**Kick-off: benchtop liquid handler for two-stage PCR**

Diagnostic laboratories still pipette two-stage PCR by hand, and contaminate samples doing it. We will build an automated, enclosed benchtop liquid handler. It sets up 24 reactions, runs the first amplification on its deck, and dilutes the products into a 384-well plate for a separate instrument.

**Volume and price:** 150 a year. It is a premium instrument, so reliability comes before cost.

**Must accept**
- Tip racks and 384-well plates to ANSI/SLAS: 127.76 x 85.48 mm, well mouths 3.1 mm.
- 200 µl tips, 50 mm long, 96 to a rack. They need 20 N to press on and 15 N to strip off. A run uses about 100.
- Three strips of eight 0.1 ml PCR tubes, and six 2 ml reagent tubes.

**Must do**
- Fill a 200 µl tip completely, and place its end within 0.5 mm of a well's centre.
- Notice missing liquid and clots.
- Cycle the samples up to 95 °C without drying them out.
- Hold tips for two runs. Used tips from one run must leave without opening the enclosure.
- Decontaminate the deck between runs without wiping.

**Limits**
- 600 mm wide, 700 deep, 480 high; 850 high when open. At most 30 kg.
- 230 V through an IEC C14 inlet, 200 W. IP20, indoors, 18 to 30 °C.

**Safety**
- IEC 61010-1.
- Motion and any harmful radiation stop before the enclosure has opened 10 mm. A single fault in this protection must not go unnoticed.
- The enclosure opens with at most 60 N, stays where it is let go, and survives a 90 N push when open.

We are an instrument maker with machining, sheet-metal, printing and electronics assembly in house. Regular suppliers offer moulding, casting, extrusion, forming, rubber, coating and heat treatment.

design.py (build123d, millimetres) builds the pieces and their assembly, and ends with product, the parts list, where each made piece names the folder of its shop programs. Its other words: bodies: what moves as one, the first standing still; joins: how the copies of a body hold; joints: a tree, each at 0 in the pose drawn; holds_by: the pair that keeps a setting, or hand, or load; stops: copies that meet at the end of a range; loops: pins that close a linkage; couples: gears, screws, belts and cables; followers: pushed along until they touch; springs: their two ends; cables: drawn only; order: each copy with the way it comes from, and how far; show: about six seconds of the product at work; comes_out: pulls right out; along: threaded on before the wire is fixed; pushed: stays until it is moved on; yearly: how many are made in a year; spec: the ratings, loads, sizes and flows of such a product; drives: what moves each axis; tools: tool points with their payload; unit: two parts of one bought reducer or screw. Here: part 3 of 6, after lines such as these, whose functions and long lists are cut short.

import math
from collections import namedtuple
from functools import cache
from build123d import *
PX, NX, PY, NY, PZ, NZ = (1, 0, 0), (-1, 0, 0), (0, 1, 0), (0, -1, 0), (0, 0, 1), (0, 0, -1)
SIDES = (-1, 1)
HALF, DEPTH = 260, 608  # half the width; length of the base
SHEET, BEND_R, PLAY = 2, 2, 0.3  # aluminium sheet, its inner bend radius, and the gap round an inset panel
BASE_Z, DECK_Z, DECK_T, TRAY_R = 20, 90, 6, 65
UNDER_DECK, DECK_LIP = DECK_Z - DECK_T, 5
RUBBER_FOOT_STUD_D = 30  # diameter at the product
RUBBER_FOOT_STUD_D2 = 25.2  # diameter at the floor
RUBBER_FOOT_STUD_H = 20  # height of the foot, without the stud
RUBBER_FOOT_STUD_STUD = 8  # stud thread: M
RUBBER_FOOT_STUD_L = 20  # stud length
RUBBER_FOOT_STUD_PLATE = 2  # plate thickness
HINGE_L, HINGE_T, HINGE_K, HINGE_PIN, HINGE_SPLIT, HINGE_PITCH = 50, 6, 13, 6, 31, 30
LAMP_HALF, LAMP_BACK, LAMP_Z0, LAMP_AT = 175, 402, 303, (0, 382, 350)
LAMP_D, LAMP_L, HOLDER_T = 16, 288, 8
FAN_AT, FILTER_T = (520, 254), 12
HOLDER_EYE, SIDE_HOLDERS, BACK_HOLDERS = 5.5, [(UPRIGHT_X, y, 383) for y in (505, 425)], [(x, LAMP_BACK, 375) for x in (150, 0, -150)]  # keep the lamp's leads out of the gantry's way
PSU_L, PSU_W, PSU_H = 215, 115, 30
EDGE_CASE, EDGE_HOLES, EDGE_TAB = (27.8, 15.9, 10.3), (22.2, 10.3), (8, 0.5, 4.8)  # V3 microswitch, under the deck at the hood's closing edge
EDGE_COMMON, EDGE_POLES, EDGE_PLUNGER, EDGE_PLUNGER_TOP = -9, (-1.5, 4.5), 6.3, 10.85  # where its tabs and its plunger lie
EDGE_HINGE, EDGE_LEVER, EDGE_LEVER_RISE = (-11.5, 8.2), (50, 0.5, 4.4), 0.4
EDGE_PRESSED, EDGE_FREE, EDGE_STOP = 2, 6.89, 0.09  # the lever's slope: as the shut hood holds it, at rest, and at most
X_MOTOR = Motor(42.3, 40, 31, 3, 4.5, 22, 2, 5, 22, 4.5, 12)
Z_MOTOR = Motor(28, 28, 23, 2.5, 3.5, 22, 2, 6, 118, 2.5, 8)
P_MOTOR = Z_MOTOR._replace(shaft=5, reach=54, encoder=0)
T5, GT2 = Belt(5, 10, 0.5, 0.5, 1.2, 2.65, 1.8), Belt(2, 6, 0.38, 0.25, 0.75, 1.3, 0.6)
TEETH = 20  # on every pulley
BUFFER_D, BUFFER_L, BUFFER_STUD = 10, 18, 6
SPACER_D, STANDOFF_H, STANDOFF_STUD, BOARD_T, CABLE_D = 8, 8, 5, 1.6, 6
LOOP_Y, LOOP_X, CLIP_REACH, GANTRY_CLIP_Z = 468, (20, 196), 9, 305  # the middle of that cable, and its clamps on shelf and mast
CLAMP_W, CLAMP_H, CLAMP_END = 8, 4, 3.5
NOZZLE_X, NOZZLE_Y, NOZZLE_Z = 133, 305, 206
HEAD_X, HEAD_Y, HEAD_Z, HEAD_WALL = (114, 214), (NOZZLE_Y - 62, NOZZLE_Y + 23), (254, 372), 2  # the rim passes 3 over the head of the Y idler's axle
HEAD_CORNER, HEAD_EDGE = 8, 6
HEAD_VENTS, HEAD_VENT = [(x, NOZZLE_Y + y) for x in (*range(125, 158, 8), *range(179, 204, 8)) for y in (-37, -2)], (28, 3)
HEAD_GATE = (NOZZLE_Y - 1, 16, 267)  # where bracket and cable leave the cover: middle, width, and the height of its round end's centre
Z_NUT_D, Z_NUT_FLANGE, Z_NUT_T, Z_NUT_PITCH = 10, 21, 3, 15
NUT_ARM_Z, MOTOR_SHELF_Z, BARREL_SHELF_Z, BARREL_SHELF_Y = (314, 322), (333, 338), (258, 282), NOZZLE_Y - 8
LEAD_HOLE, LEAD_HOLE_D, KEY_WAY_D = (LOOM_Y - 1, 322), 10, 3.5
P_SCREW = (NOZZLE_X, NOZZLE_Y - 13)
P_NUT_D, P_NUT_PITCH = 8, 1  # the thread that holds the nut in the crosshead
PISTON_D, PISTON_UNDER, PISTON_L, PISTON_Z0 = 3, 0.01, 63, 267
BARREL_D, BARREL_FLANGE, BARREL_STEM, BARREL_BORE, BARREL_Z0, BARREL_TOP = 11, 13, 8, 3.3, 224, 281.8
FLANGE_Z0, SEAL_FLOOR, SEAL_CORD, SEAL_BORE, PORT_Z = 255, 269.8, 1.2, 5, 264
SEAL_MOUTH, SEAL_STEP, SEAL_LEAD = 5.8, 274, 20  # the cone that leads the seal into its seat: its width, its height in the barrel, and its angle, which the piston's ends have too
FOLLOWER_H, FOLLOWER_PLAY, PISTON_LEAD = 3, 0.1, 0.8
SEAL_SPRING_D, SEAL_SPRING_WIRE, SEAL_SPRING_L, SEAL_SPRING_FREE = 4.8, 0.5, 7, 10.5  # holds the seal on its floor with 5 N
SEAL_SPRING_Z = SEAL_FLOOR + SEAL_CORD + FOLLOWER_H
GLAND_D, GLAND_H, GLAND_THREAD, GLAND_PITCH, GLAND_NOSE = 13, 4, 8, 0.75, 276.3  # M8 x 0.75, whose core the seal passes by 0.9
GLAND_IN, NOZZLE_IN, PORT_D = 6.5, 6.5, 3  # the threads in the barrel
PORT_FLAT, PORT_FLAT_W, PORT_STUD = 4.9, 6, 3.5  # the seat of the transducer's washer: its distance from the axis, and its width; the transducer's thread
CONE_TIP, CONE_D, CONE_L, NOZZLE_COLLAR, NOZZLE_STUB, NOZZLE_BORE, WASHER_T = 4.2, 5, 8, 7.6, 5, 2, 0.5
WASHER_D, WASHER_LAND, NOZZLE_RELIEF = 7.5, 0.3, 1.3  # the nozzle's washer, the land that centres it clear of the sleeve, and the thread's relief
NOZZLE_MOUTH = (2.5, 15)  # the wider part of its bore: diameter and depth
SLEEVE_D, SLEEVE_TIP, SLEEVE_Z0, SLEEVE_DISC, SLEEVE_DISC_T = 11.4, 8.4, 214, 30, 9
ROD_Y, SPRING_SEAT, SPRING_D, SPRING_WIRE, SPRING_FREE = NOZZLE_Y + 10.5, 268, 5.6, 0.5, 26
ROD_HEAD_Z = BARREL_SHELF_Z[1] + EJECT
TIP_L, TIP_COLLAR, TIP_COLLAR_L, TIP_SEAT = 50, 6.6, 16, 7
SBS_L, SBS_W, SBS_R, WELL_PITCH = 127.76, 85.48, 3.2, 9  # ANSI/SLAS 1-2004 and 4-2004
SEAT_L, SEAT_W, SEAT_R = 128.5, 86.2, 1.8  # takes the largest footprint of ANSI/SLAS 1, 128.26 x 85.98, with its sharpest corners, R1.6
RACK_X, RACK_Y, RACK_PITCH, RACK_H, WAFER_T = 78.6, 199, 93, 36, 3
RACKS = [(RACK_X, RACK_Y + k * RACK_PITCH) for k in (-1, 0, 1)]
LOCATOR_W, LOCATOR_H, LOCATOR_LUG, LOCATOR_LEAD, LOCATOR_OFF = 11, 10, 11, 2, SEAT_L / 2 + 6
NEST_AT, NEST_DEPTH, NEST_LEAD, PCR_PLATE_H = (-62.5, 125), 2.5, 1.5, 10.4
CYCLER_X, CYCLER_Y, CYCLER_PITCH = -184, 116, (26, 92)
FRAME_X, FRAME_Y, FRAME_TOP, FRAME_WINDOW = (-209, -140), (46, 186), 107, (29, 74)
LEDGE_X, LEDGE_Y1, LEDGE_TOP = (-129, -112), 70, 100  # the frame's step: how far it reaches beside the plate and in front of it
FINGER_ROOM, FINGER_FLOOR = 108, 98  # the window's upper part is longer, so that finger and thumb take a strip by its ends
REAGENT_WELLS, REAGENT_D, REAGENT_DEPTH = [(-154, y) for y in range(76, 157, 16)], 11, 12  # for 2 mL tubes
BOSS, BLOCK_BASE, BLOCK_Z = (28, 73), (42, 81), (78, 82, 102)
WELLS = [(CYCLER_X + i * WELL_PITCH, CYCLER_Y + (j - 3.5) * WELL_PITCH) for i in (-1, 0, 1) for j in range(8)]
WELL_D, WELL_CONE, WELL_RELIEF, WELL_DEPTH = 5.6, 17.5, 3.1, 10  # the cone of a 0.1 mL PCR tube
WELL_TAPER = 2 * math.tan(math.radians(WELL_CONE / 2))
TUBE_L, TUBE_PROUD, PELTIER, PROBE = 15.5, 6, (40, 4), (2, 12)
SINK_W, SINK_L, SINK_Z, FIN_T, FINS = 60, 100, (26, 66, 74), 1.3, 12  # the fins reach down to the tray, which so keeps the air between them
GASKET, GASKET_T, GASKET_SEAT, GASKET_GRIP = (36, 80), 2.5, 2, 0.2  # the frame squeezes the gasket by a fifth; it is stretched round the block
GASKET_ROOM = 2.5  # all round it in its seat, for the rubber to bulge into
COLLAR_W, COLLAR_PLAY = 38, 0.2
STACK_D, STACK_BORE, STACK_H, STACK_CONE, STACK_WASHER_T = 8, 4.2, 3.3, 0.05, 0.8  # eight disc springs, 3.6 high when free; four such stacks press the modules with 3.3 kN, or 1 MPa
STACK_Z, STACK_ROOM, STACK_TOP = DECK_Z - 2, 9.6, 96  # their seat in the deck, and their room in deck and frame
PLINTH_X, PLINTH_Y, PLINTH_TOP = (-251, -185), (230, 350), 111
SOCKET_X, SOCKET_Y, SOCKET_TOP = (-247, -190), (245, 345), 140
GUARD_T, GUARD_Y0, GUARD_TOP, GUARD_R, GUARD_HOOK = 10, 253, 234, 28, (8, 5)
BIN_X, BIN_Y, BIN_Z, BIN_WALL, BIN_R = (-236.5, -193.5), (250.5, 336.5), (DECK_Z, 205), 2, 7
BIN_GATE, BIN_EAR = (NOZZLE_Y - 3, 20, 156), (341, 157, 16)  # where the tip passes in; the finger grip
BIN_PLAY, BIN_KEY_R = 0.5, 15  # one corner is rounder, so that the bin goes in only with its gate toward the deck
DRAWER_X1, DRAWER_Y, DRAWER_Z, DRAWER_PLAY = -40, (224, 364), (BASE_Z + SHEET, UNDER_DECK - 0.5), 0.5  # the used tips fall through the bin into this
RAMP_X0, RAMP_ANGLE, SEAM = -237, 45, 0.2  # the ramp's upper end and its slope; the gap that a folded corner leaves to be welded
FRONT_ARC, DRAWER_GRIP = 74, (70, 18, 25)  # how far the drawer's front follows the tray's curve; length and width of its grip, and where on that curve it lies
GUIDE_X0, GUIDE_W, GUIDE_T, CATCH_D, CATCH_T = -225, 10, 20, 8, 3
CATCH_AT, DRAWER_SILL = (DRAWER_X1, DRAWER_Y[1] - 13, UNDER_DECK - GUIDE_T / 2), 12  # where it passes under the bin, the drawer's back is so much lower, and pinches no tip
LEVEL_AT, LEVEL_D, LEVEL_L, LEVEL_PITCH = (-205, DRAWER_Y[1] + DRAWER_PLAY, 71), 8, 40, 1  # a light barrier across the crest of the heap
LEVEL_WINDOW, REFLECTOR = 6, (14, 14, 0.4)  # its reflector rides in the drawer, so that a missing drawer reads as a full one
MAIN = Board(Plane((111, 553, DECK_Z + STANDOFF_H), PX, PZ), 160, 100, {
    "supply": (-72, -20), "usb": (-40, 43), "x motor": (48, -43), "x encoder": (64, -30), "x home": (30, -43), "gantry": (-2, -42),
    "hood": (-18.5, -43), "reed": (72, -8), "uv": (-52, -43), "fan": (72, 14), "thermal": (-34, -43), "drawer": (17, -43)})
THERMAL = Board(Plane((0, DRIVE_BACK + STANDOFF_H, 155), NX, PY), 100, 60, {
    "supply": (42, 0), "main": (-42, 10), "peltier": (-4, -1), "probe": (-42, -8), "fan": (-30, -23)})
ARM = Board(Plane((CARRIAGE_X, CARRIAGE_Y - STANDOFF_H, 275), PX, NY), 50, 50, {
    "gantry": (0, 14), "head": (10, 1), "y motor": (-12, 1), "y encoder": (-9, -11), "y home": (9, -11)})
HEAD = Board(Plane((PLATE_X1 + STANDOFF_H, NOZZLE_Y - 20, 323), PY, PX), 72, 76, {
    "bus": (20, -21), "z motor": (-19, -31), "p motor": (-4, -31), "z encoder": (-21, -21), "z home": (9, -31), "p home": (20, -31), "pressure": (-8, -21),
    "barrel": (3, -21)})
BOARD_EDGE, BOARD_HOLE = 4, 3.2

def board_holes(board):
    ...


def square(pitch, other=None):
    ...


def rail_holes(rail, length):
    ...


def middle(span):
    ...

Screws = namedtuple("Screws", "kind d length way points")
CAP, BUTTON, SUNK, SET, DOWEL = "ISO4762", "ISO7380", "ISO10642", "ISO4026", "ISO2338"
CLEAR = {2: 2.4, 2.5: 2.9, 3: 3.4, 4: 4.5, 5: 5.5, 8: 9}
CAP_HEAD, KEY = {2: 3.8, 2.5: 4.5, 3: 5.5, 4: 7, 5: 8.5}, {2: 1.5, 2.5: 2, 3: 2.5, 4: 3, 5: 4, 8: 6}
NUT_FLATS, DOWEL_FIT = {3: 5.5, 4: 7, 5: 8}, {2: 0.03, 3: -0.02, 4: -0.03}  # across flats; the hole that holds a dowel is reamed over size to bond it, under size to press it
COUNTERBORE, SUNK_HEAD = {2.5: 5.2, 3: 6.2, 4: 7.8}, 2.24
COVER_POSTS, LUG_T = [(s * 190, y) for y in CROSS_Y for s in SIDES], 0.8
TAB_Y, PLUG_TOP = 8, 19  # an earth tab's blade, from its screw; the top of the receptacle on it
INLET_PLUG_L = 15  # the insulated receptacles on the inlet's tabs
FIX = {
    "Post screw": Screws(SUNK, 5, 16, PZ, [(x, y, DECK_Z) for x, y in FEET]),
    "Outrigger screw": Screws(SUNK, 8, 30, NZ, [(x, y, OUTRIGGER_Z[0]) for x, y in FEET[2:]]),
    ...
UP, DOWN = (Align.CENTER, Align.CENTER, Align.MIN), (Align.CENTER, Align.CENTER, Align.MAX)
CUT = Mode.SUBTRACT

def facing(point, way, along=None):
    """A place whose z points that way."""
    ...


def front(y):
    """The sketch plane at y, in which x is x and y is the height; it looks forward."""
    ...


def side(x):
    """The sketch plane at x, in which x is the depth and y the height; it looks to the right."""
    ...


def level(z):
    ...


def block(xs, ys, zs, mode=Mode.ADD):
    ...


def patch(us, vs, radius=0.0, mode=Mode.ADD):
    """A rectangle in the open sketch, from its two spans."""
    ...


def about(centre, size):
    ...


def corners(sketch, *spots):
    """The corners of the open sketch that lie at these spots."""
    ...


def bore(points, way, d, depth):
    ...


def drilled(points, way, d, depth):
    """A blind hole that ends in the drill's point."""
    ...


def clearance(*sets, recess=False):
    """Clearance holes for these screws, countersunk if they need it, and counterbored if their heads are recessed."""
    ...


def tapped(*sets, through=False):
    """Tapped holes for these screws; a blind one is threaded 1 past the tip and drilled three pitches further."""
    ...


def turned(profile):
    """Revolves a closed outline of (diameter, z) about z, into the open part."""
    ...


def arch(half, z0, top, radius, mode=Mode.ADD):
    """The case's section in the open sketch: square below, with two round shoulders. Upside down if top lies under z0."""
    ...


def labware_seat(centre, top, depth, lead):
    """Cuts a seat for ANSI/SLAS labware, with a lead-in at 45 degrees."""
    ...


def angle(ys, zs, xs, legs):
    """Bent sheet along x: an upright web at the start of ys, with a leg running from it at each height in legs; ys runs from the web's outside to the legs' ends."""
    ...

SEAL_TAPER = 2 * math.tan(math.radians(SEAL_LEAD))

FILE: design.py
BARREL_OUTSIDE = [(BARREL_STEM, BARREL_Z0), (BARREL_STEM, FLANGE_Z0), (BARREL_FLANGE, FLANGE_Z0), (BARREL_FLANGE, BARREL_SHELF_Z[0]),
                  (BARREL_D - 0.03, BARREL_SHELF_Z[0]), (BARREL_D - 0.03, BARREL_TOP - 0.4), (BARREL_D - 0.8, BARREL_TOP)]
BARREL_INSIDE = [(GLAND_THREAD - GLAND_PITCH, BARREL_TOP), (GLAND_THREAD - GLAND_PITCH, SEAL_STEP), (SEAL_MOUTH, SEAL_STEP),
                 (SEAL_BORE, SEAL_STEP - (SEAL_MOUTH - SEAL_BORE) / SEAL_TAPER), (SEAL_BORE, SEAL_FLOOR)]


def make_barrel():
    with BuildPart() as barrel:
        turned([(BARREL_BORE, BARREL_Z0), *BARREL_OUTSIDE, *BARREL_INSIDE, (BARREL_BORE, SEAL_FLOOR)])
        bore([(0, 0, BARREL_TOP)], PZ, GLAND_THREAD, GLAND_IN)
        tapped(Screws(None, NOZZLE_STUB, NOZZLE_IN, NZ, [(0, 0, BARREL_Z0)]))
        bore([(0, -BARREL_D / 2, PORT_Z)], NY, PORT_D, BARREL_D / 2)  # M3 port to the pressure sensor
        block(about(0, BARREL_D), (-BARREL_D, -PORT_FLAT), about(PORT_Z, PORT_FLAT_W), CUT)
    return barrel.part


GLAND_RELIEF, GLAND_NECK = 1.3, 6.9
GLAND_OUTSIDE = [(GLAND_NECK, GLAND_NOSE), (GLAND_THREAD, GLAND_NOSE + 0.5), (GLAND_THREAD, BARREL_SHELF_Z[1] - GLAND_RELIEF),
                 (GLAND_NECK, BARREL_SHELF_Z[1] - GLAND_RELIEF), (GLAND_NECK, BARREL_SHELF_Z[1]), (GLAND_D, BARREL_SHELF_Z[1]), (GLAND_D, BARREL_SHELF_Z[1] + GLAND_H)]
GLAND_BORE, GLAND_PINS = PISTON_D + 0.2, 8.2


def make_gland():
    """Seats the seal's spring, and draws the barrel's flange against its shelf; the piston runs clear of it."""
    with BuildPart() as gland:
        turned([(GLAND_BORE, GLAND_NOSE), *GLAND_OUTSIDE, (GLAND_BORE, GLAND_OUTSIDE[-1][1])])
        bore([(0, 0, GLAND_NOSE)], NZ, SEAL_BORE, SEAL_SPRING_Z + SEAL_SPRING_L - GLAND_NOSE)
        drilled([(s * GLAND_PINS / 2, 0, GLAND_OUTSIDE[-1][1]) for s in SIDES], PZ, 1.8, 2)  # for a face spanner
    return gland.part


def make_seal_follower():
    """Its spring holds it on the seal, which so cannot shuttle when the piston turns back."""
    with BuildPart() as follower:
        Cylinder((SEAL_BORE - FOLLOWER_PLAY) / 2, FOLLOWER_H, align=UP)
        Cylinder((PISTON_D + FOLLOWER_PLAY) / 2, FOLLOWER_H, align=UP, mode=CUT)
    return follower.part


def make_seal_spring():
    with BuildPart() as spring:
        Cylinder(SEAL_SPRING_D / 2, SEAL_SPRING_L, align=UP)
        Cylinder(SEAL_SPRING_D / 2 - SEAL_SPRING_WIRE, SEAL_SPRING_L, align=UP, mode=CUT)
    return spring.part


NOZZLE_SEAT = BARREL_Z0 - WASHER_T
RELIEF_Z = (NOZZLE_SEAT + WASHER_LAND, NOZZLE_SEAT + WASHER_LAND + NOZZLE_RELIEF)
NOZZLE_OUTSIDE = [(CONE_TIP - 0.7, NOZZLE_Z), (CONE_TIP + (CONE_D - CONE_TIP) * 0.5 / CONE_L, NOZZLE_Z + 0.5), (CONE_D, NOZZLE_Z + CONE_L), (CONE_D, NOZZLE_SEAT - 4), (NOZZLE_COLLAR, NOZZLE_SEAT - 4), (NOZZLE_COLLAR, NOZZLE_SEAT),
                  (NOZZLE_STUB, NOZZLE_SEAT), (NOZZLE_STUB, RELIEF_Z[0]), (NOZZLE_STUB - 1.1, RELIEF_Z[0]), (NOZZLE_STUB - 1.1, RELIEF_Z[1]), (NOZZLE_STUB, RELIEF_Z[1]), (NOZZLE_STUB, NOZZLE_SEAT + NOZZLE_IN), (NOZZLE_STUB - 1, BARREL_Z0 + NOZZLE_IN)]


def make_nozzle():
    """Its collar is knurled for the fingers; the knurl is not drawn"""
    with BuildPart() as nozzle:
        turned([(NOZZLE_BORE, NOZZLE_Z), *NOZZLE_OUTSIDE, (NOZZLE_BORE, NOZZLE_OUTSIDE[-1][1])])
        drilled([(0, 0, NOZZLE_Z)], NZ, *NOZZLE_MOUTH)
    return nozzle.part


SLEEVE_OUTSIDE = [(SLEEVE_TIP, SLEEVE_Z0), (SLEEVE_D, SLEEVE_Z0 + 4), (SLEEVE_D, FLANGE_Z0 - SLEEVE_DISC_T), (SLEEVE_DISC, FLANGE_Z0 - SLEEVE_DISC_T), (SLEEVE_DISC, FLANGE_Z0)]
SLEEVE_BORE, SLEEVE_EYE, SLEEVE_FLOOR = BARREL_STEM + 0.2, CONE_D + 0.3, SLEEVE_Z0 + 4
SLEEVE_LEAD = 0.5  # leads the sleeve on to the barrel
SLEEVE_MOUTH = [(SLEEVE_BORE + 2 * SLEEVE_LEAD, FLANGE_Z0), (SLEEVE_BORE, FLANGE_Z0 - SLEEVE_LEAD)]


def make_ejector_sleeve():
    with BuildPart() as sleeve:
        turned([(SLEEVE_EYE, SLEEVE_Z0), *SLEEVE_OUTSIDE, *SLEEVE_MOUTH, (SLEEVE_BORE, SLEEVE_FLOOR), (SLEEVE_EYE, SLEEVE_FLOOR)])
        bore([(0, ROD_Y - NOZZLE_Y, FLANGE_Z0)], PZ, 4, SLEEVE_DISC_T)
        bore([(x - NOZZLE_X, y - NOZZLE_Y, FLANGE_Z0) for x, y, _ in FIX["Plunger motor screw"].points if y > P_SCREW[1]], PZ, KEY_WAY_D, SLEEVE_DISC_T)  # for the key
    return sleeve.part


def make_ejector_spring():
    with BuildPart() as spring:
        Cylinder(SPRING_D / 2, ROD_HEAD_Z - SPRING_SEAT, align=UP)
        Cylinder(SPRING_D / 2 - SPRING_WIRE, ROD_HEAD_Z - SPRING_SEAT, align=UP, mode=CUT)
    return spring.part


def head_form(inset):
    with BuildPart() as form:
        with BuildSketch(level(HEAD_Z[0])):
            patch((HEAD_X[0] + inset, HEAD_X[1] - inset), (HEAD_Y[0] + inset, HEAD_Y[1] - inset), HEAD_CORNER - inset)
        extrude(amount=HEAD_Z[1] - HEAD_Z[0] - inset)
        fillet(form.edges().group_by(Axis.Z)[-1], HEAD_EDGE - inset)
    return form.part


def make_head_cover():
    with BuildPart() as cover:
        add(head_form(0))
        add(head_form(HEAD_WALL), mode=CUT)
        with BuildSketch(side(HEAD_X[1])):  # open to the rim, so that the cover slides down over the cable and its bracket
            with Locations((HEAD_GATE[0], HEAD_Z[0])):
                SlotCenterToCenter(2 * (HEAD_GATE[2] - HEAD_Z[0]), HEAD_GATE[1], rotation=90)
        extrude(amount=-HEAD_WALL, mode=CUT)
        with BuildSketch(level(HEAD_Z[1])):  # the air that the motors and their drivers warm leaves here
            with Locations(*HEAD_VENTS):
                SlotOverall(*HEAD_VENT, rotation=90)
        extrude(amount=-HEAD_WALL, mode=CUT)
        clearance("Head cover screw")
    return cover.part


# ================================================================ deck furniture
def make_rack_locator():
    """The left one; the right one is the same piece, turned round."""
    edge = RACK_X - SEAT_L / 2
    with BuildPart() as locator:
        block((edge - LOCATOR_W, edge + LOCATOR_LUG), about(RACK_Y, 4 * RACK_PITCH - SEAT_W), (DECK_Z, DECK_Z + LOCATOR_H))
        for centre in RACKS:
            labware_seat(centre, DECK_Z + LOCATOR_H, LOCATOR_H, LOCATOR_LEAD)
        clearance("Locator screw")
    return locator.part


def make_cycler_frame():
    with BuildPart() as frame:
        with BuildSketch(level(DECK_Z)) as outline:
            patch((FRAME_X[0], LEDGE_X[0]), FRAME_Y, 2)
            patch((FRAME_X[0], LEDGE_X[1]), (FRAME_Y[0], LEDGE_Y1), 2)
            fillet(corners(outline, (LEDGE_X[0], LEDGE_Y1)), 5.5)
            patch(about(CYCLER_X, FRAME_WINDOW[0]), about(CYCLER_Y, FRAME_WINDOW[1]), 3.5, CUT)
        extrude(amount=FRAME_TOP - DECK_Z)
        block((FRAME_X[1], LEDGE_X[1]), FRAME_Y, (LEDGE_TOP, FRAME_TOP), CUT)
        with BuildSketch(level(FRAME_TOP)):
            patch(about(CYCLER_X, FRAME_WINDOW[0]), about(CYCLER_Y, FINGER_ROOM), 3.5)
        extrude(amount=FINGER_FLOOR - FRAME_TOP, mode=CUT)
        drilled([(x, y, FRAME_TOP) for x, y in REAGENT_WELLS], PZ, REAGENT_D, REAGENT_DEPTH)
        with BuildSketch(level(DECK_Z)):  # the gasket's seat
            patch(about(CYCLER_X, GASKET[0] + 2 * GASKET_ROOM), about(CYCLER_Y, GASKET[1] + 2 * GASKET_ROOM), 5.5)
        extrude(amount=GASKET_SEAT, mode=CUT)
        with BuildSketch(level(DECK_Z)):  # room for the screws that draw the sink up
            with Locations(*[(CYCLER_X, y) for y in about(CYCLER_Y, CYCLER_PITCH[1])]):
                SlotCenterToCenter(CYCLER_PITCH[0], STACK_ROOM)
        extrude(amount=STACK_TOP - DECK_Z, mode=CUT)
        clearance("Cycler frame screw", recess=True)
    return frame.part


PROBE_AT = (CYCLER_X, CYCLER_Y + BLOCK_BASE[1] / 2, middle(BLOCK_Z))


def make_cycler_block():
    """It has no heated lid: the pipette covers each reaction with oil."""
    with BuildPart() as well_block:
        block(about(CYCLER_X, BLOCK_BASE[0]), about(CYCLER_Y, BLOCK_BASE[1]), BLOCK_Z[:2])
        with BuildSketch(level(BLOCK_Z[1])):
            patch(about(CYCLER_X, BOSS[0]), about(CYCLER_Y, BOSS[1]), 3.5)
        extrude(amount=BLOCK_Z[2] - BLOCK_Z[1])
        drilled([(x, y, BLOCK_Z[2]) for x, y in WELLS], PZ, WELL_RELIEF, WELL_DEPTH)
        with Locations(*[(x, y, BLOCK_Z[2]) for x, y in WELLS]):  # for three strips of eight 0.1 mL tubes, which bear on the whole cone
            Cone(WELL_RELIEF / 2, WELL_D / 2, (WELL_D - WELL_RELIEF) / WELL_TAPER, align=DOWN, mode=CUT)
        drilled([PROBE_AT], PY, PROBE[0] + 0.1, PROBE[1])
    return well_block.part


def make_block_gasket():
    """Seals the deck round the block, and bears none of the modules' clamping force; drawn at its free size."""
    with BuildPart() as gasket:
        with BuildSketch(level(DECK_Z)):
            patch(about(CYCLER_X, GASKET[0]), about(CYCLER_Y, GASKET[1]), 5.5)
            patch(about(CYCLER_X, BOSS[0] - 2 * GASKET_GRIP), about(CYCLER_Y, BOSS[1] - 2 * GASKET_GRIP), 3.5 - GASKET_GRIP, CUT)
        extrude(amount=GASKET_T)
    return gasket.part


def make_block_collar():
    """Rigid, and a poor conductor of heat: the disc springs draw sink, modules and block up against it."""
    with BuildPart() as collar:
        with BuildSketch(level(BLOCK_Z[1])):
            patch(about(CYCLER_X, COLLAR_W), about(CYCLER_Y, BLOCK_BASE[1]), 1)
            patch(about(CYCLER_X, BOSS[0] + 2 * COLLAR_PLAY), about(CYCLER_Y, BOSS[1] + 2 * COLLAR_PLAY), 3.5, CUT)
        extrude(amount=UNDER_DECK - BLOCK_Z[1])
    return collar.part


def make_module_frame():
    """Self-adhesive; it locates the two modules, and keeps condensation from their edges."""
    with BuildPart() as frame:
        with BuildSketch(level(SINK_Z[2])):
            patch(about(CYCLER_X, SINK_W - 4), about(CYCLER_Y, CYCLER_PITCH[1]), 3)
            with Locations(*[p[:2] for p in FIX["Cycler screw"].points]):
                Circle(CLEAR[5] / 2, mode=CUT)
            patch(about(CYCLER_X, PELTIER[0] + 0.2), about(CYCLER_Y, 2 * PELTIER[0] + 0.6), mode=CUT)
        extrude(amount=GASKET_T)
    return frame.part


def make_heat_sink():
    with BuildPart() as sink:
        with BuildSketch(front(CYCLER_Y + SINK_L / 2)):
            patch(about(CYCLER_X, SINK_W), SINK_Z[1:])
            with Locations((CYCLER_X, middle(SINK_Z))):
                with GridLocations((SINK_W - FIN_T) / (FINS - 1), 1, FINS, 1):
                    Rectangle(FIN_T, SINK_Z[1] - SINK_Z[0])
        extrude(amount=SINK_L)
        tapped("Cycler screw", "Sink fan screw")
    return sink.part


def bin_outline(out):
    """The bin's plan, so much larger all round."""
    xs, ys = (BIN_X[0] - out, BIN_X[1] + out), (BIN_Y[0] - out, BIN_Y[1] + out)
    with BuildSketch(mode=Mode.PRIVATE) as plan:
        patch(xs, ys)
        fillet(corners(plan, (xs[0], ys[0]), (xs[1], ys[0]), (xs[1], ys[1])), BIN_R + out)
        fillet(corners(plan, (xs[0], ys[1])), BIN_KEY_R + out)
    return level(BIN_Z[0]) * plan.sketch

def make_bin_plinth():
    with BuildPart() as plinth:
        with BuildSketch(level(DECK_Z)):
            patch(PLINTH_X, PLINTH_Y, 2)
        extrude(amount=PLINTH_TOP - DECK_Z)
        with BuildSketch(level(PLINTH_TOP)):
            patch(SOCKET_X, SOCKET_Y, 2)
        extrude(amount=SOCKET_TOP - PLINTH_TOP)
        extrude(bin_outline(BIN_PLAY), SOCKET_TOP - BIN_Z[0], mode=CUT)
        clearance("Guard screw")
    return plinth.part


def make_splash_guard():
    hook = (SOCKET_Y[1] - GUARD_HOOK[0], GUARD_TOP + GUARD_HOOK[1])
    with BuildPart() as guard:
        with BuildSketch(side(SOCKET_X[0])) as outline:
            Polygon((GUARD_Y0, SOCKET_TOP), (SOCKET_Y[1], SOCKET_TOP), (SOCKET_Y[1], hook[1]), hook, (hook[0] - GUARD_HOOK[1], GUARD_TOP), (GUARD_Y0, GUARD_TOP), align=None)
            fillet(corners(outline, (GUARD_Y0, GUARD_TOP)), GUARD_R)
            fillet(corners(outline, (hook[0] - GUARD_HOOK[1], GUARD_TOP)), 6)
        extrude(amount=GUARD_T, dir=PX)
        tapped("Guard screw")
    return guard.part


def make_waste_bin():
    """Open below: it catches the splashes, leads the tips to the drawer, and lifts out to be washed."""
    with BuildPart() as tub:
        extrude(bin_outline(0), BIN_Z[1] - BIN_Z[0])
        with BuildSketch(side(BIN_X[1] - BIN_R - 4)):
            with Locations(BIN_EAR[:2]):
                Circle(BIN_EAR[2])
        extrude(amount=6)
        extrude(bin_outline(-BIN_WALL), BIN_Z[1] - BIN_Z[0], mode=CUT)
        with BuildSketch(side(BIN_X[1])):
            patch(about(BIN_GATE[0], BIN_GATE[1]), (BIN_GATE[2], BIN_Z[1] + 10), 6)
        extrude(amount=-BIN_WALL, mode=CUT)
    return tub.part


def make_waste_drawer():
    """A folded tray; its ramp throws the tips inward as they fall, and their heap reaches the light barrier with about 140. The corners are welded tight; the beads are not drawn"""
    (bottom, rim), bend, slope = DRAWER_Z, BEND_R + SHEET, math.radians(RAMP_ANGLE)
    ramp = (rim - bottom - SHEET) / math.sin(slope)
    foot, heel = RAMP_X0 + ramp * math.cos(slope), BEND_R * math.tan(slope / 2)
    knee, under = (foot - SHEET * math.tan(slope / 2), bottom), (RAMP_X0 - SHEET * math.sin(slope), rim - SHEET * math.cos(slope))
    with BuildPart() as drawer:
        with BuildSketch(front(DRAWER_Y[1] - bend)) as section:
            Polygon((RAMP_X0, rim), under, knee, (DRAWER_X1, bottom), (DRAWER_X1, rim), (DRAWER_X1 - SHEET, rim), (DRAWER_X1 - SHEET, bottom + SHEET), (foot, bottom + SHEET), align=None)
            fillet(corners(section, knee, (DRAWER_X1, bottom)), bend)
            fillet(corners(section, (foot, bottom + SHEET), (DRAWER_X1 - SHEET, bottom + SHEET)), BEND_R)
        extrude(amount=DRAWER_Y[1] - DRAWER_Y[0] - 2 * bend)
        with BuildSketch(front(DRAWER_Y[1] - SHEET - SEAM)):  # beyond their bends, ramp and back reach the side walls
            patch((DRAWER_X1 - SHEET, DRAWER_X1), (bottom + bend, rim))
            with Locations(Location((RAMP_X0, rim), -RAMP_ANGLE)):
                Rectangle(ramp - heel, SHEET, align=(Align.MIN, Align.MAX))
        extrude(amount=DRAWER_Y[1] - DRAWER_Y[0] - 2 * (SHEET + SEAM))
        for y in DRAWER_Y:
            angle((y, middle(DRAWER_Y)), DRAWER_Z, (foot + heel, DRAWER_X1 - bend), (bottom,))
        for y in (DRAWER_Y[0] + SHEET, DRAWER_Y[1]):
            with BuildSketch(front(y)):
                arch(HALF - SHEET, DECK_Z, BASE_Z + SHEET, TRAY_R - SHEET)
                patch((-HALF, DRAWER_X1), (bottom + bend, rim), mode=Mode.INTERSECT)
            extrude(amount=SHEET)
        with BuildSketch(side(DRAWER_X1)):
            patch((BIN_Y[0] - 5, BIN_Y[1] + 5), about(rim, 2 * DRAWER_SILL), 4)
        extrude(amount=-SHEET, mode=CUT)
        bore([CATCH_AT], PX, CATCH_D + 0.2, SHEET)
        bore([LEVEL_AT], PY, LEVEL_WINDOW, SHEET + DRAWER_PLAY)
    return drawer.part


def make_drawer_front():
    """Flush with the tray; the drawer pulls out under the shut hood."""
    centre = (TRAY_R - HALF, BASE_Z + TRAY_R)
    with BuildPart() as face:
        with BuildSketch(front(DRAWER_Y[1])):
            with BuildLine():
                outer, inner = [CenterArc(centre, r, 180, FRONT_ARC) for r in (TRAY_R, TRAY_R - SHEET)]
                Polyline(outer @ 0, (-HALF, DECK_Z - DRAWER_PLAY), (SHEET - HALF, DECK_Z - DRAWER_PLAY), inner @ 0)
                Line(outer @ 1, inner @ 1)
            make_face()
        extrude(amount=DRAWER_Y[1] - DRAWER_Y[0])
        with BuildSketch(Plane((centre[0], middle(DRAWER_Y), centre[1]), PY, Vector(NX).rotate(Axis.Y, -DRAWER_GRIP[2]))):
            SlotOverall(*DRAWER_GRIP[:2])
        extrude(amount=TRAY_R + 1, mode=CUT)
    return face.part


def make_drawer_guide():
    """A fork under the deck; a magnet in its root holds the drawer against it, and its rear leg carries the light barrier."""
    root, ys = DRAWER_X1, (DRAWER_Y[0] - DRAWER_PLAY, DRAWER_Y[1] + DRAWER_PLAY)
    with BuildPart() as guide:
        with BuildSketch(level(UNDER_DECK - GUIDE_T)) as outline:
            patch((GUIDE_X0, root + GUIDE_W), (ys[0] - GUIDE_W, ys[1] + GUIDE_W), 2)
            patch((GUIDE_X0, root), ys, mode=CUT)
            chamfer(corners(outline, *[(GUIDE_X0, y) for y in ys]), 4)
            with Locations(*[(root - 2.5, y - s * 2.5) for y, s in zip(ys, SIDES)]):  # reliefs for the drawer's square corners
                Circle(4.5, mode=CUT)
        extrude(amount=GUIDE_T)
        tapped("Drawer guide screw")
        bore([LEVEL_AT], NY, LEVEL_D, GUIDE_W)  # M8 x 1
        bore([(root, *CATCH_AT[1:])], NX, CATCH_D + 0.1, GUIDE_W)
    return guide.part


# ================================================================ circuit boards
def bare_board(board):
    with BuildPart() as laminate:
        with BuildSketch():
            Rectangle(board.length, board.width)
            with Locations(*board_holes(board)):
                Circle(BOARD_HOLE / 2, mode=CUT)
        extrude(amount=BOARD_T)
    return laminate.part


def make_main_board():
    return bare_board(MAIN)


def make_thermal_board():
    return bare_board(THERMAL)


def make_arm_board():
    return bare_board(ARM)


def make_head_board():
    return bare_board(HEAD)


# ================================================================ bought parts
@cache
def screw(kind, d, length):
    with BuildPart() as part:
        Cylinder(d / 2, length, align=DOWN)
        chamfer(part.edges().group_by(Axis.Z)[0], 0.1 * d)
        top, key = 0, KEY[d] * 0.8
        if kind == CAP:
            top, key = d, KEY[d]
            Cylinder(CAP_HEAD[d] / 2, top, align=UP)
            chamfer(part.edges().group_by(Axis.Z)[-1], 0.08 * d)
        elif kind == BUTTON:
            top = 0.55 * d
            with BuildSketch(Plane.XZ):
                with BuildLine():
                    Polyline((0.4 * d, top), (0, top), (0, 0), (0.95 * d, 0), (0.95 * d, 0.08 * d))
                    RadiusArc((0.4 * d, top), (0.95 * d, 0.08 * d), 1.1 * d)
                make_face()
            revolve(axis=Axis.Z)
        elif kind == SUNK:
            Cone(d / 2, SUNK_HEAD * d / 2, (SUNK_HEAD - 1) * d / 2, align=DOWN)
        elif kind == SET:
            key = d / 2
        if kind != DOWEL:
            with BuildSketch(level(top)):
                RegularPolygon(key / 2, 6, major_radius=False)
            extrude(amount=-0.35 * d, mode=CUT)
    return part.part


@cache
def dowel(d, length):
    with BuildPart() as pin:
        Cylinder(d / 2, length, align=UP)
        chamfer(pin.edges().filter_by(GeomType.CIRCLE), 0.1 * d)
    return pin.part


@cache
def nut(d, height=None, flats=None):
    with BuildPart() as part:
        with BuildSketch():
            RegularPolygon((flats or NUT_FLATS[d]) / 2, 6, major_radius=False)
            Circle(d / 2, mode=CUT)
        extrude(amount=height or 0.8 * d)
    return part.part


@cache
def lock_nut():
    with BuildPart() as part:
        add(nut(4))
        add(ring(6.6, 4, 5))
    return part.part


@cache
def clinch_nut(d):
    body, shank = {3: (6.3, 4.2), 4: (7.9, 5.4)}[d]
    with BuildPart() as part:
        turned([(d, -0.9), (shank, -0.9), (shank, 0), (body, 0), (body, d / 2), (d, d / 2)])
    return part.part


@cache
def ring(outside, inside, length):
    with BuildPart() as part:
        Cylinder(outside / 2, length, align=UP)
        Cylinder(inside / 2, length, align=UP, mode=CUT)
    return part.part


@cache
def puck(d, length):
    with BuildPart() as part:
        Cylinder(d / 2, length, align=UP)
    return part.part


@cache
def slab(length, width, height):
    with BuildPart() as part:
        Box(length, width, height, align=UP)
    return part.part


@cache
def standoff(height):
    with BuildPart() as part:
        with BuildSketch():
            RegularPolygon(2.75, 6, major_radius=False)
        extrude(amount=height)
        Cylinder(1.5, STANDOFF_STUD, align=DOWN)
        bore([(0, 0, height)], PZ, 3, 7)
    return part.part


def make_rubber_foot_stud_stud():
    with BuildPart() as stud:
        with Locations((0, 0, RUBBER_FOOT_STUD_L / 2)):
            Cylinder(RUBBER_FOOT_STUD_STUD / 2, RUBBER_FOOT_STUD_L)
        chamfer(stud.edges().group_by(Axis.Z)[-1], RUBBER_FOOT_STUD_STUD * 0.1)
        with Locations((0, 0, -RUBBER_FOOT_STUD_PLATE / 2)):
            Cylinder(RUBBER_FOOT_STUD_D / 2 - 1, RUBBER_FOOT_STUD_PLATE)
    return stud.part


def make_rubber_foot_stud_foot():
    with BuildPart() as foot:
        with Locations((0, 0, -RUBBER_FOOT_STUD_H / 2)):
            Cone(RUBBER_FOOT_STUD_D2 / 2, RUBBER_FOOT_STUD_D / 2, RUBBER_FOOT_STUD_H)
        fillet(foot.edges().group_by(Axis.Z)[0], 0.06 * RUBBER_FOOT_STUD_D)
        with Locations((0, 0, -RUBBER_FOOT_STUD_PLATE / 2)):
            Cylinder(RUBBER_FOOT_STUD_D / 2 - 1, RUBBER_FOOT_STUD_PLATE, mode=Mode.SUBTRACT)  # rubber reaches round the plate's edge
    return foot.part


@cache
def buffer():
    with BuildPart() as part:
        Cylinder(BUFFER_D / 2, BUFFER_L, align=UP)
        Cylinder(2, BUFFER_STUD, align=DOWN)
    return part.part


def rail_section(r, length, play):
    w, n, h = r.width / 2 + play, r.waist / 2 + play, r.high
    right = [(w, -play), (w, h * 0.45), (n, h * 0.58), (n, h * 0.68), (w, h * 0.8), (w, h + play)]
    with BuildPart() as bar:
        with BuildSketch(Plane.YZ):
            Polygon(*right, *[(-y, z) for y, z in right[::-1]], align=None)
        extrude(amount=length / 2, both=True)
    return bar.part


@cache
def rail(r, length, drilled_over):
    holes = [(x, 0, r.high) for x in rail_holes(r, drilled_over)]
    with BuildPart() as part:
        add(rail_section(r, length, 0))
        bore(holes, PZ, {2: 2.4, 3: 3.5}[r.thread], r.high)
        bore(holes, PZ, {2: 4.2, 3: 6}[r.thread], r.sink)
    return part.part


@cache
def rail_block(r):
    with BuildPart() as part:
        block(about(0, r.steel_l), about(0, r.block_w), (r.gap, r.top))
        block(about(0, r.block_l), about(0, r.block_w - 0.8), (r.gap, r.top - 0.5))  # end caps with their wipers
        add(rail_section(r, r.block_l, 0.05), mode=CUT)
        bore([(x, y, r.top) for x, y in square(r.along, r.across)], PZ, r.thread, r.deep)
    return part.part


@cache
def stator(m):
    """A hybrid stepper's case with its windings; the flange lies on z = 0."""
    with BuildPart() as case:
        Box(m.side, m.side, m.length, align=DOWN)
        chamfer(case.edges().filter_by(Axis.Z), m.corner)
        Cylinder(m.pilot / 2, m.pilot_h, align=UP)
        bore([(0, 0, m.pilot_h)], PZ, m.shaft + 0.06, m.length + m.pilot_h)
        bore([(0, 0, -m.length / 4)], PZ, m.side / 2 + 0.4, m.length / 2)
        bore([(x, y, 0) for x, y in square(m.pitch)], PZ, m.thread, m.deep)
    return case.part


@cache
def rotor(m, flat):
    """Rotor and shaft, with the encoder's disc on its tail."""
    tail = m.length + m.encoder / 2
    with BuildPart() as part:
        Cylinder(m.shaft / 2, m.reach, align=UP)
        chamfer(part.edges().group_by(Axis.Z)[-1], 0.4)
        Cylinder(m.shaft / 2, tail, align=DOWN)
        with Locations((0, 0, -m.length / 2)):
            Cylinder(m.side / 4, m.length / 2 - 0.2)
        if m.encoder:
            with Locations((0, 0, -tail)):
                Cylinder(m.side / 3, 0.6, align=UP)
        if flat:
            block((m.shaft / 2 - 0.5, m.shaft), (-m.shaft, m.shaft), (4, m.reach), CUT)
    return part.part


@cache
def gear_case(g):
    """A planetary gearbox with its ring gear; the output's flange lies on z = 0, and the motor is bolted to its back."""
    with BuildPart() as case:
        Box(g.side, g.side, g.length, align=DOWN)
        chamfer(case.edges().filter_by(Axis.Z), g.corner)
        Cylinder(g.pilot / 2, g.pilot_h, align=UP)
        bore([(0, 0, g.pilot_h)], PZ, g.shaft + 0.06, g.length)
        bore([(0, 0, -g.length)], NZ, g.pilot + 0.06, g.length / 2)
        bore([(0, 0, -0.35 * g.length)], PZ, 0.75 * g.side, 0.4 * g.length)
        bore([(x, y, 0) for x, y in square(g.pitch)], PZ, g.thread, g.deep)
    return case.part


@cache
def planet_carrier(g):
    """The gearbox's output shaft, with its planets as one drum."""
    with BuildPart() as part:
        Cylinder(g.shaft / 2, g.reach, align=UP)
        chamfer(part.edges().group_by(Axis.Z)[-1], 0.4)
        Cylinder(g.shaft / 2, 0.4 * g.length, align=DOWN)
        with Locations((0, 0, -0.55 * g.length)):
            Cylinder(0.375 * g.side - 0.2, 0.4 * g.length - 0.2)
        bore([(0, 0, -g.length)], NZ, X_MOTOR.shaft + 0.4, X_MOTOR.reach + 0.5)
        block((g.shaft / 2 - 0.5, g.shaft), (-g.shaft, g.shaft), (4, g.reach), CUT)
    return part.part


@cache
def encoder(m):
    with BuildPart() as case:
        Cylinder(m.side / 2 - 1, m.encoder, align=DOWN)
        chamfer(case.edges().group_by(Axis.Z)[0], 1)
        bore([(0, 0, 0)], PZ, 2 * m.side / 3 + 2, m.encoder - 1.5)
    return case.part


@cache
def z_nut():
    """Its flange's upper face lies on z = 0."""
    with BuildPart() as part:
        with BuildSketch():
            SlotOverall(Z_NUT_FLANGE, Z_NUT_D + 3)
        extrude(amount=-Z_NUT_T)
        Cylinder(Z_NUT_D / 2, 7.5, align=UP)
        bore([(0, 0, 8)], PZ, Z_MOTOR.shaft + 0.06, 12)
        bore([(s * Z_NUT_PITCH / 2, 0, 0) for s in SIDES], PZ, CLEAR[2.5], Z_NUT_T)
    return part.part


@cache
def plunger_nut():
    with BuildPart() as part:
        turned([(P_MOTOR.shaft + 0.06, -2), (P_NUT_D + 3, -2), (P_NUT_D + 3, 0), (P_NUT_D, 0), (P_NUT_D, 9), (P_MOTOR.shaft + 0.06, 9)])
    return part.part


def pitch_radius(belt):
    return TEETH * belt.pitch / (2 * math.pi)


@cache
def pulley(belt, flange_d, flange_t, hub_d, hub_l, hole, set_screw):
    """A toothed pulley; the middle of its teeth lies on z = 0, the hub below, the set screw along x."""
    face, tip = belt.width * 1.2 if belt is T5 else belt.width + 1, pitch_radius(belt) - belt.land
    with BuildPart() as part:
        with BuildSketch():
            Circle(tip)
            with PolarLocations(0, TEETH, 180 / TEETH):
                Polygon((tip - belt.depth - 0.1, -belt.tip / 2 - 0.05), (tip + 0.1, -belt.root / 2 - 0.1), (tip + 0.1, belt.root / 2 + 0.1), (tip - belt.depth - 0.1, belt.tip / 2 + 0.05), align=None, mode=CUT)
        extrude(amount=face / 2, both=True)
        with Locations(*[(0, 0, s * (face + flange_t) / 2) for s in SIDES]):
            Cylinder(flange_d / 2, flange_t)
        if hub_l:
            with Locations((0, 0, -face / 2 - flange_t)):
                Cylinder(hub_d / 2, hub_l, align=DOWN)
            bore([(hub_d / 2, 0, -(face + hub_l) / 2 - flange_t)], PX, set_screw, hub_d / 2)
        Cylinder(hole / 2, 60, mode=CUT)
    return part.part


@cache
def timing_belt(belt, centres):
    """The loop round two like pulleys, at the origin and at x = centres."""
    r = pitch_radius(belt)
    half = centres + math.pi * r

    def spot(s, out):
        turn, s = divmod(s, half)
        a = max(s - centres, 0) / r
        x, y = min(s, centres) + (r + out) * math.sin(a), (r + out) * math.cos(a)
        return (centres - x, -y, 0) if turn % 2 else (x, y, 0)

    tooth = [(-belt.root / 2, 0), (-belt.tip / 2, belt.depth), (belt.tip / 2, belt.depth), (belt.root / 2, 0)]
    inside = [spot((k + 0.5) * belt.pitch + u, -belt.land - h) for k in range(round(2 * half / belt.pitch)) for u, h in tooth]
    with BuildSketch() as back:
        with Locations((centres / 2, 0)):
            SlotCenterToCenter(centres, 2 * (r + belt.back))
    with BuildPart() as part:
        extrude(Face(back.face().outer_wire(), [Wire.make_polygon(inside)]).moved(Pos(0, 0, -belt.width / 2)), belt.width, dir=PZ)
    return part.part


@cache
def slot_sensor():
    """A slotted optical switch; the flag passes along y."""
    with BuildPart() as part:
        Box(24.5, 6.3, 3, align=UP)
        Box(12, 6.3, 10.8, align=UP)
        block(about(0, 3.2), (-4, 4), (3, 11), CUT)
        bore([(s * 9.5, 0, 3) for s in SIDES], PZ, 3.3, 3)
    return part.part


@cache
def edge_switch():
    """A broad side lies on z = 0, the origin at its middle; the lever lies at +y."""
    (length, height, thick), (tab, tab_t, tab_w) = EDGE_CASE, EDGE_TAB
    with BuildPart() as case:
        Box(length, height, thick, align=UP)
        fillet(case.edges().filter_by(Axis.Z), 1)
        for zs in ((0, 2.4), (thick - 2.4, thick)):  # ears that hold the lever's pin
            block(about(EDGE_HINGE[0], 3), about(EDGE_HINGE[1], 2), zs)
        with Locations((*EDGE_HINGE, thick / 2)):
            Cylinder(0.8, thick - 2, mode=CUT)
        bore([(EDGE_PLUNGER, height / 2, thick / 2)], PY, 4, 6)
        bore([(s * EDGE_HOLES[0] / 2, -s * EDGE_HOLES[1] / 2, thick) for s in SIDES], PZ, 3.1, thick)
        block(about(EDGE_COMMON, tab_t), (-height / 2 - tab, 0), about(thick / 2, tab_w))
        for y in EDGE_POLES:
            block((length / 2, length / 2 + tab), about(y, tab_t), about(thick / 2, tab_w))
    return case.part


@cache
def edge_lever():
    """At rest, with the plunger under it."""
    with BuildPart() as lever:
        with Locations(Location((*EDGE_HINGE, EDGE_CASE[2] / 2), (0, 0, EDGE_FREE))):
            Cylinder(0.7, EDGE_CASE[2] - 2.2)
            with Locations((0, EDGE_LEVER_RISE, 0)):
                Box(*EDGE_LEVER, align=(Align.MIN, Align.MIN, Align.CENTER))
        with Locations(facing((EDGE_PLUNGER, EDGE_PLUNGER_TOP, EDGE_CASE[2] / 2), NY)):
            Cylinder(1.5, 4, align=UP)
    return lever.part


@cache
def hinge_leaf(way):
    """A leaf of a torque hinge, open flat on z = 0, its pin along y; the fixed leaf lies at -x."""
    knuckle = (-HINGE_L / 2, HINGE_SPLIT - HINGE_L / 2) if way < 0 else (HINGE_SPLIT - HINGE_L / 2 + 0.2, HINGE_L / 2)
    with BuildPart() as leaf:
        block((way * (HINGE_K / 2 + 0.3), way * HINGE_L / 2), about(0, HINGE_L), (0, HINGE_T))
        fillet(leaf.edges().filter_by(Axis.Z).sort_by(lambda e: way * e.center().X)[-2:], 3)
        block((0, way * HINGE_K), knuckle, (0, HINGE_T))
        with Locations(facing((0, middle(knuckle), HINGE_K / 2), PY)):
            Cylinder(HINGE_K / 2, knuckle[1] - knuckle[0])
            if way < 0:
                with Locations((0, 0, (HINGE_L - HINGE_SPLIT) / 2)):
                    Cylinder(HINGE_PIN / 2, HINGE_L - 1)
            else:
                Cylinder(HINGE_PIN / 2 + 0.02, HINGE_L, mode=CUT)
        clearance(Screws(SUNK, 5, 12, PZ, [(way * HINGE_PITCH / 2, s * HINGE_PITCH / 2, HINGE_T) for s in SIDES]))
    return leaf.part


@cache
def fan_frame(size, depth, pitch, hub):
    with BuildPart() as frame:
        with BuildSketch(Plane.XY, level(depth - 4)):
            RectangleRounded(size, size, (size - pitch) * 0.42)
        extrude(amount=4)
        Cylinder(size / 2 - 0.2, depth, align=UP)
        Cylinder(size * 0.475, depth, align=UP, mode=CUT)
        Cylinder(hub / 2, 3, align=UP)
        Box(size - 1, 4, 3, align=UP)
        Box(4, size - 1, 3, align=UP)
        with Locations(*square(pitch)):
            Cylinder(4.2, depth, align=UP)  # ribbed corners, which bear the screws
        bore([(x, y, depth) for x, y in square(pitch)], PZ, 4.3, depth)
    return frame.part


@cache
def fan_rotor(size, depth, hub):
    tall = depth - 4
    with BuildPart() as wheel:
        with Locations((0, 0, 3 + tall / 2)):
            Cylinder(hub / 2, tall)
            with PolarLocations(hub / 4 + size * 0.22 - 1, 7):
                Box(size * 0.44 - hub / 2 + 2, tall * 1.1, 1.2, rotation=(45, 0, 0))
    return wheel.part


@cache
def air_filter():
    with BuildPart() as part:
        with BuildSketch():
            RectangleRounded(120, 120, 6)
        extrude(amount=FILTER_T)
        with BuildSketch(level(FILTER_T)):  # the pad lies behind the ribs of the retainer
            with GridLocations(8, 1, 12, 1):
                Rectangle(6, 94)
        extrude(amount=-3, mode=CUT)
        bore([(x, y, FILTER_T) for x, y in square(105)], PZ, 4.5, FILTER_T)
    return part.part


@cache
def power_supply():
    """Its terminals lie at -x."""
    with BuildPart() as case:
        Box(PSU_L, PSU_W, PSU_H, align=UP)
        block((-PSU_L / 2, 17 - PSU_L / 2), about(0, PSU_W - 4), (14, PSU_H), CUT)
        with BuildSketch(level(14)):
            with Locations((9 - PSU_L / 2, 0)):
                with GridLocations(1, 9.5, 1, 10):
                    Rectangle(13, 1.5)
        extrude(amount=10)
        with BuildSketch(level(PSU_H)):
            with Locations((9, 0)):
                with GridLocations(12, 46, 14, 2):
                    Rectangle(4, 38)
        extrude(amount=-1, mode=CUT)
        bore([(x, y, 0) for x, y in square(150, 50)], NZ, 4, 4.5)
    return case.part


@cache
def mains_inlet():
    with BuildPart() as part:
        with BuildSketch():
            RectangleRounded(31, 51.5, 2)
            SlotOverall(50, 12)
        extrude(amount=3)
        with BuildSketch():
            RectangleRounded(27.2, 47.2, 2)
        extrude(amount=-24)
        block(about(0, 24), about(-13.5, 16.5), (-14, 3), CUT)
        block(about(0, 22), about(0.3, 7), (3, 3.6))  # fuse drawer
        block(about(0, 19), about(14, 12), (3, 6))  # rocker
        for x, y in ((-7, -11.5), (7, -11.5), (0, -15.5)):
            block(about(x, 2), about(y, 4), (-14, -1))
        for x, y in ((-7, 14), (7, 14), (0, -15.5)):
            block(about(x, 4.8), about(y, 0.8), (-32, -24))
        bore([(s * 20, 0, 3) for s in SIDES], PZ, 3.4, 3)
    return part.part


@cache
def flanged_box(length, width, height, pitch, ear):
    with BuildPart() as part:
        Box(pitch + 8, width, ear, align=UP)
        Box(length, width, height, align=UP)
        bore([(s * pitch / 2, 0, height) for s in SIDES], PZ, 3.4, height)
    return part.part


@cache
def lamp_tube():
    with BuildPart() as tube:
        Cylinder(LAMP_D / 2, LAMP_L)
        with GridLocations(4.75, 1, 2, 1):  # G5 pins
            Cylinder(1.2, LAMP_L + 12)
    return tube.part


@cache
def lamp_holder():
    """Its foot lies on z = 0; the tube's pins run along x."""
    reach = LAMP_BACK - SHEET - LAMP_AT[1]
    with BuildPart() as part:
        with BuildSketch(Plane.YZ):
            patch((-9, 9), (0, reach))
            with Locations((0, reach)):
                Circle(9)
            with Locations(*[(s * 4.75 / 2, reach) for s in SIDES]):
                Circle(1.2, mode=CUT)
        extrude(amount=HOLDER_T / 2, both=True)
        bore([(0, 0, 0)], NZ, 3, 7)
    return part.part


@cache
def cable_clip():
    """A P-clip: its screw at the origin, the cable along y."""
    with BuildPart() as part:
        block((-5, CLIP_REACH), (-5, 5), (0, 2))
        with Locations(facing((CLIP_REACH, 0, CABLE_D / 2 + 1), PY)):
            Cylinder(CABLE_D / 2 + 1, 10)
            Cylinder(CABLE_D / 2, 10, mode=CUT)
        bore([(0, 0, 2)], PZ, 4.3, 2)
    return part.part


@cache
def ring_terminal():
    with BuildPart() as part:
        Cylinder(4, LUG_T, align=UP)
        block((-2, 2), (0, 8), (0, LUG_T))
        block((-2, 2), (7, 16), (0, 4))
        Cylinder(2.15, 2, mode=CUT)
    return part.part


@cache
def earth_tab():
    """Its eye lies on z = 0, and its blade stands up."""
    with BuildPart() as part:
        Cylinder(4, LUG_T, align=UP)
        block(about(0, 6.3), (0, TAB_Y + LUG_T / 2), (0, LUG_T))
        block(about(0, 6.3), about(TAB_Y, LUG_T), (0, 12))
        Cylinder(2.15, 2, mode=CUT)
    return part.part


@cache
def earth_plug():
    """As pushed on its tab."""
    with BuildPart() as part:
        block(about(0, 7.6), about(TAB_Y, 3.2), (4, PLUG_TOP))
        block(about(0, 6.3), about(TAB_Y, LUG_T), (4, 12), CUT)
    return part.part


@cache
def inlet_plug():
    """As pushed on its tab, whose root lies on z = 0."""
    with BuildPart() as part:
        Box(6.6, 3.4, INLET_PLUG_L, align=UP)
        block(about(0, 4.8), about(0, 0.8), (0, 8), CUT)
    return part.part


@cache
def terminal_cover():
    """A comb over the supply's terminals, whose leads pass between its teeth; the end of the supply's top lies at the origin."""
    with BuildPart() as part:
        block((-1.5, 20), about(0, PSU_W), (0, 1.5))
        block((-1.5, 0), about(0, PSU_W), (-20, 1.5))
        for k in range(9):
            block((-2, 11), about((k - 4) * 9.5, 3.5), (-21, 2), CUT)
    return part.part


@cache
def grommet(hole, panel, wall):
    """Its tapered lip is pushed through the panel, whose far face lies on z = 0."""
    with BuildPart() as part:
        inside, lip, flange = hole - 2 * wall, hole + 0.8 * wall, hole + 2.5 * wall
        turned([(inside, -wall), (hole, -wall), (lip, 0), (hole, 0), (hole, panel), (flange, panel), (flange, panel + wall), (inside, panel + wall)])
    return part.part


@cache
def ribbon_clamp(ribbon):
    """Its feet lie on z = 0; the cable runs along y, and is squeezed by a fifth."""
    with BuildPart() as part:
        with BuildSketch():
            RectangleRounded(ribbon.pitch + 2 * CLAMP_END, CLAMP_W, 2)
        extrude(amount=CLAMP_H)
        block(about(0, ribbon.width + 0.4), about(0, CLAMP_W), (0, 0.8 * ribbon.thick), CUT)
        bore([(s * ribbon.pitch / 2, 0, CLAMP_H) for s in SIDES], PZ, 3.2, CLAMP_H)
    return part.part


@cache
def spring_stack():
    """Two opposed packs of four nested disc springs, as loaded; the single discs are not drawn"""
    waist = about(STACK_H / 2, 2 * STACK_CONE)
    with BuildPart() as part:
        turned([(STACK_BORE, STACK_CONE), (STACK_D, 0), (STACK_D, waist[0]), (STACK_BORE + 1, STACK_H / 2), (STACK_D, waist[1]), (STACK_D, STACK_H), (STACK_BORE, STACK_H - STACK_CONE)])
    return part.part


@cache
def lead_holder():
    """Its adhesive foot lies on z = 0; the leads run along x."""
    with BuildPart() as part:
        Box(12, 12, 1.5, align=UP)
        with Locations(facing((0, 0, HOLDER_EYE), PX)):
            Cylinder(HOLDER_EYE - 0.5, 5)
            Cylinder(HOLDER_EYE - 1.5, 5, mode=CUT)
    return part.part


@cache
def o_ring():
    with BuildPart() as part:
        Torus((PISTON_D + SEAL_CORD) / 2, SEAL_CORD / 2)
    return part.part


@cache
def transducer():
    with BuildPart() as part:
        turned([(1, 4), (1, -PORT_STUD), (PORT_D, -PORT_STUD), (PORT_D, 0), (5, 0), (5, 4), (8, 4), (8, 12), (0, 12), (0, 4)])
    return part.part


@cache
def tip():
    """A 200 microlitre tip, standing on its end."""
    neck, seat = TIP_L - TIP_COLLAR_L, TIP_L - TIP_SEAT
    with BuildPart() as part:
        turned([(0.5, 0), (1.1, 0), (4.8, neck), (TIP_COLLAR, neck), (TIP_COLLAR, TIP_L), (CONE_TIP + (CONE_D - CONE_TIP) * TIP_SEAT / CONE_L, TIP_L), (CONE_TIP, seat), (4, neck)])
    return part.part


@cache
def tip_box():
    """Three tiers, each from its lower to its upper edge: the height, and how much shorter and narrower it is there."""
    tiers = [((0, 0, 0), (22, 3, 3)), ((22, 4.6, 4.6), (33, 7.4, 5.6)), ((33, 9, 7), (RACK_H, 9, 7))]
    with BuildPart() as box:
        for edges, mode in [*[(tier, Mode.ADD) for tier in tiers], (((1.2, 2.6, 2.6), (RACK_H, 12, 10)), CUT)]:
            for z, shorter, narrower in edges:
                with BuildSketch(level(z)):
                    RectangleRounded(SBS_L - shorter, SBS_W - narrower, SBS_R)
            loft(ruled=True, mode=mode)
    return box.part


@cache
def racked_tips():
    """96 tips in their wafer, whose underside lies on z = 0."""
    with BuildPart() as tips:
        with BuildSketch():
            RectangleRounded(SBS_L - 10, SBS_W - 8, 3)
            with GridLocations(WELL_PITCH, WELL_PITCH, 12, 8):
                Circle(2.1, mode=CUT)
        extrude(amount=WAFER_T)
        with Locations((0, 0, WAFER_T + TIP_COLLAR_L - TIP_L)):
            with GridLocations(WELL_PITCH, WELL_PITCH, 12, 8):
                add(tip())
    return tips.part


@cache
def pcr_plate():
    with BuildPart() as plate:
        with BuildSketch():
            RectangleRounded(SBS_L, SBS_W, SBS_R)
        extrude(amount=2.5)
        with BuildSketch(level(2.5)):
            RectangleRounded(SBS_L - 3, SBS_W - 3, 2)
            with GridLocations(WELL_PITCH / 2, 1, 25, 1):  # the skirt's ribs
                Rectangle(1, SBS_W - 1.4)
        extrude(amount=PCR_PLATE_H - 2.5)
        with BuildSketch(level(PCR_PLATE_H)):
            with GridLocations(WELL_PITCH / 2, WELL_PITCH / 2, 24, 16):
                Circle(1.55)
        extrude(amount=1.2 - PCR_PLATE_H, mode=CUT)
    return plate.part


@cache
def tube_strip():
    """Eight PCR tubes, whose rims lie on z = 0; each is a cone below and a cylinder above."""
    knee = 1 - TUBE_PROUD
    wide, narrow = WELL_D + WELL_TAPER, WELL_D - (TUBE_L - TUBE_PROUD) * WELL_TAPER
    with BuildPart(mode=Mode.PRIVATE) as tube:
        turned([(0, -TUBE_L), (narrow, -TUBE_L), (wide, knee), (wide, -0.6), (wide + 0.9, -0.6), (wide + 0.9, 0), (wide - 0.5, 0), (wide - 0.5, knee), (narrow - 0.4, 0.6 - TUBE_L), (0, 0.6 - TUBE_L)])
        fillet(tube.edges().filter_by(GeomType.CIRCLE).sort_by(Axis.Z)[0], 1)
    with BuildPart() as strip:
        Box(2, 8.3 * WELL_PITCH, 0.6, align=DOWN)
        with GridLocations(1, WELL_PITCH, 1, 8):
            Cylinder(wide / 2, 0.6, align=DOWN, mode=CUT)
            add(tube.part)
    return strip.part
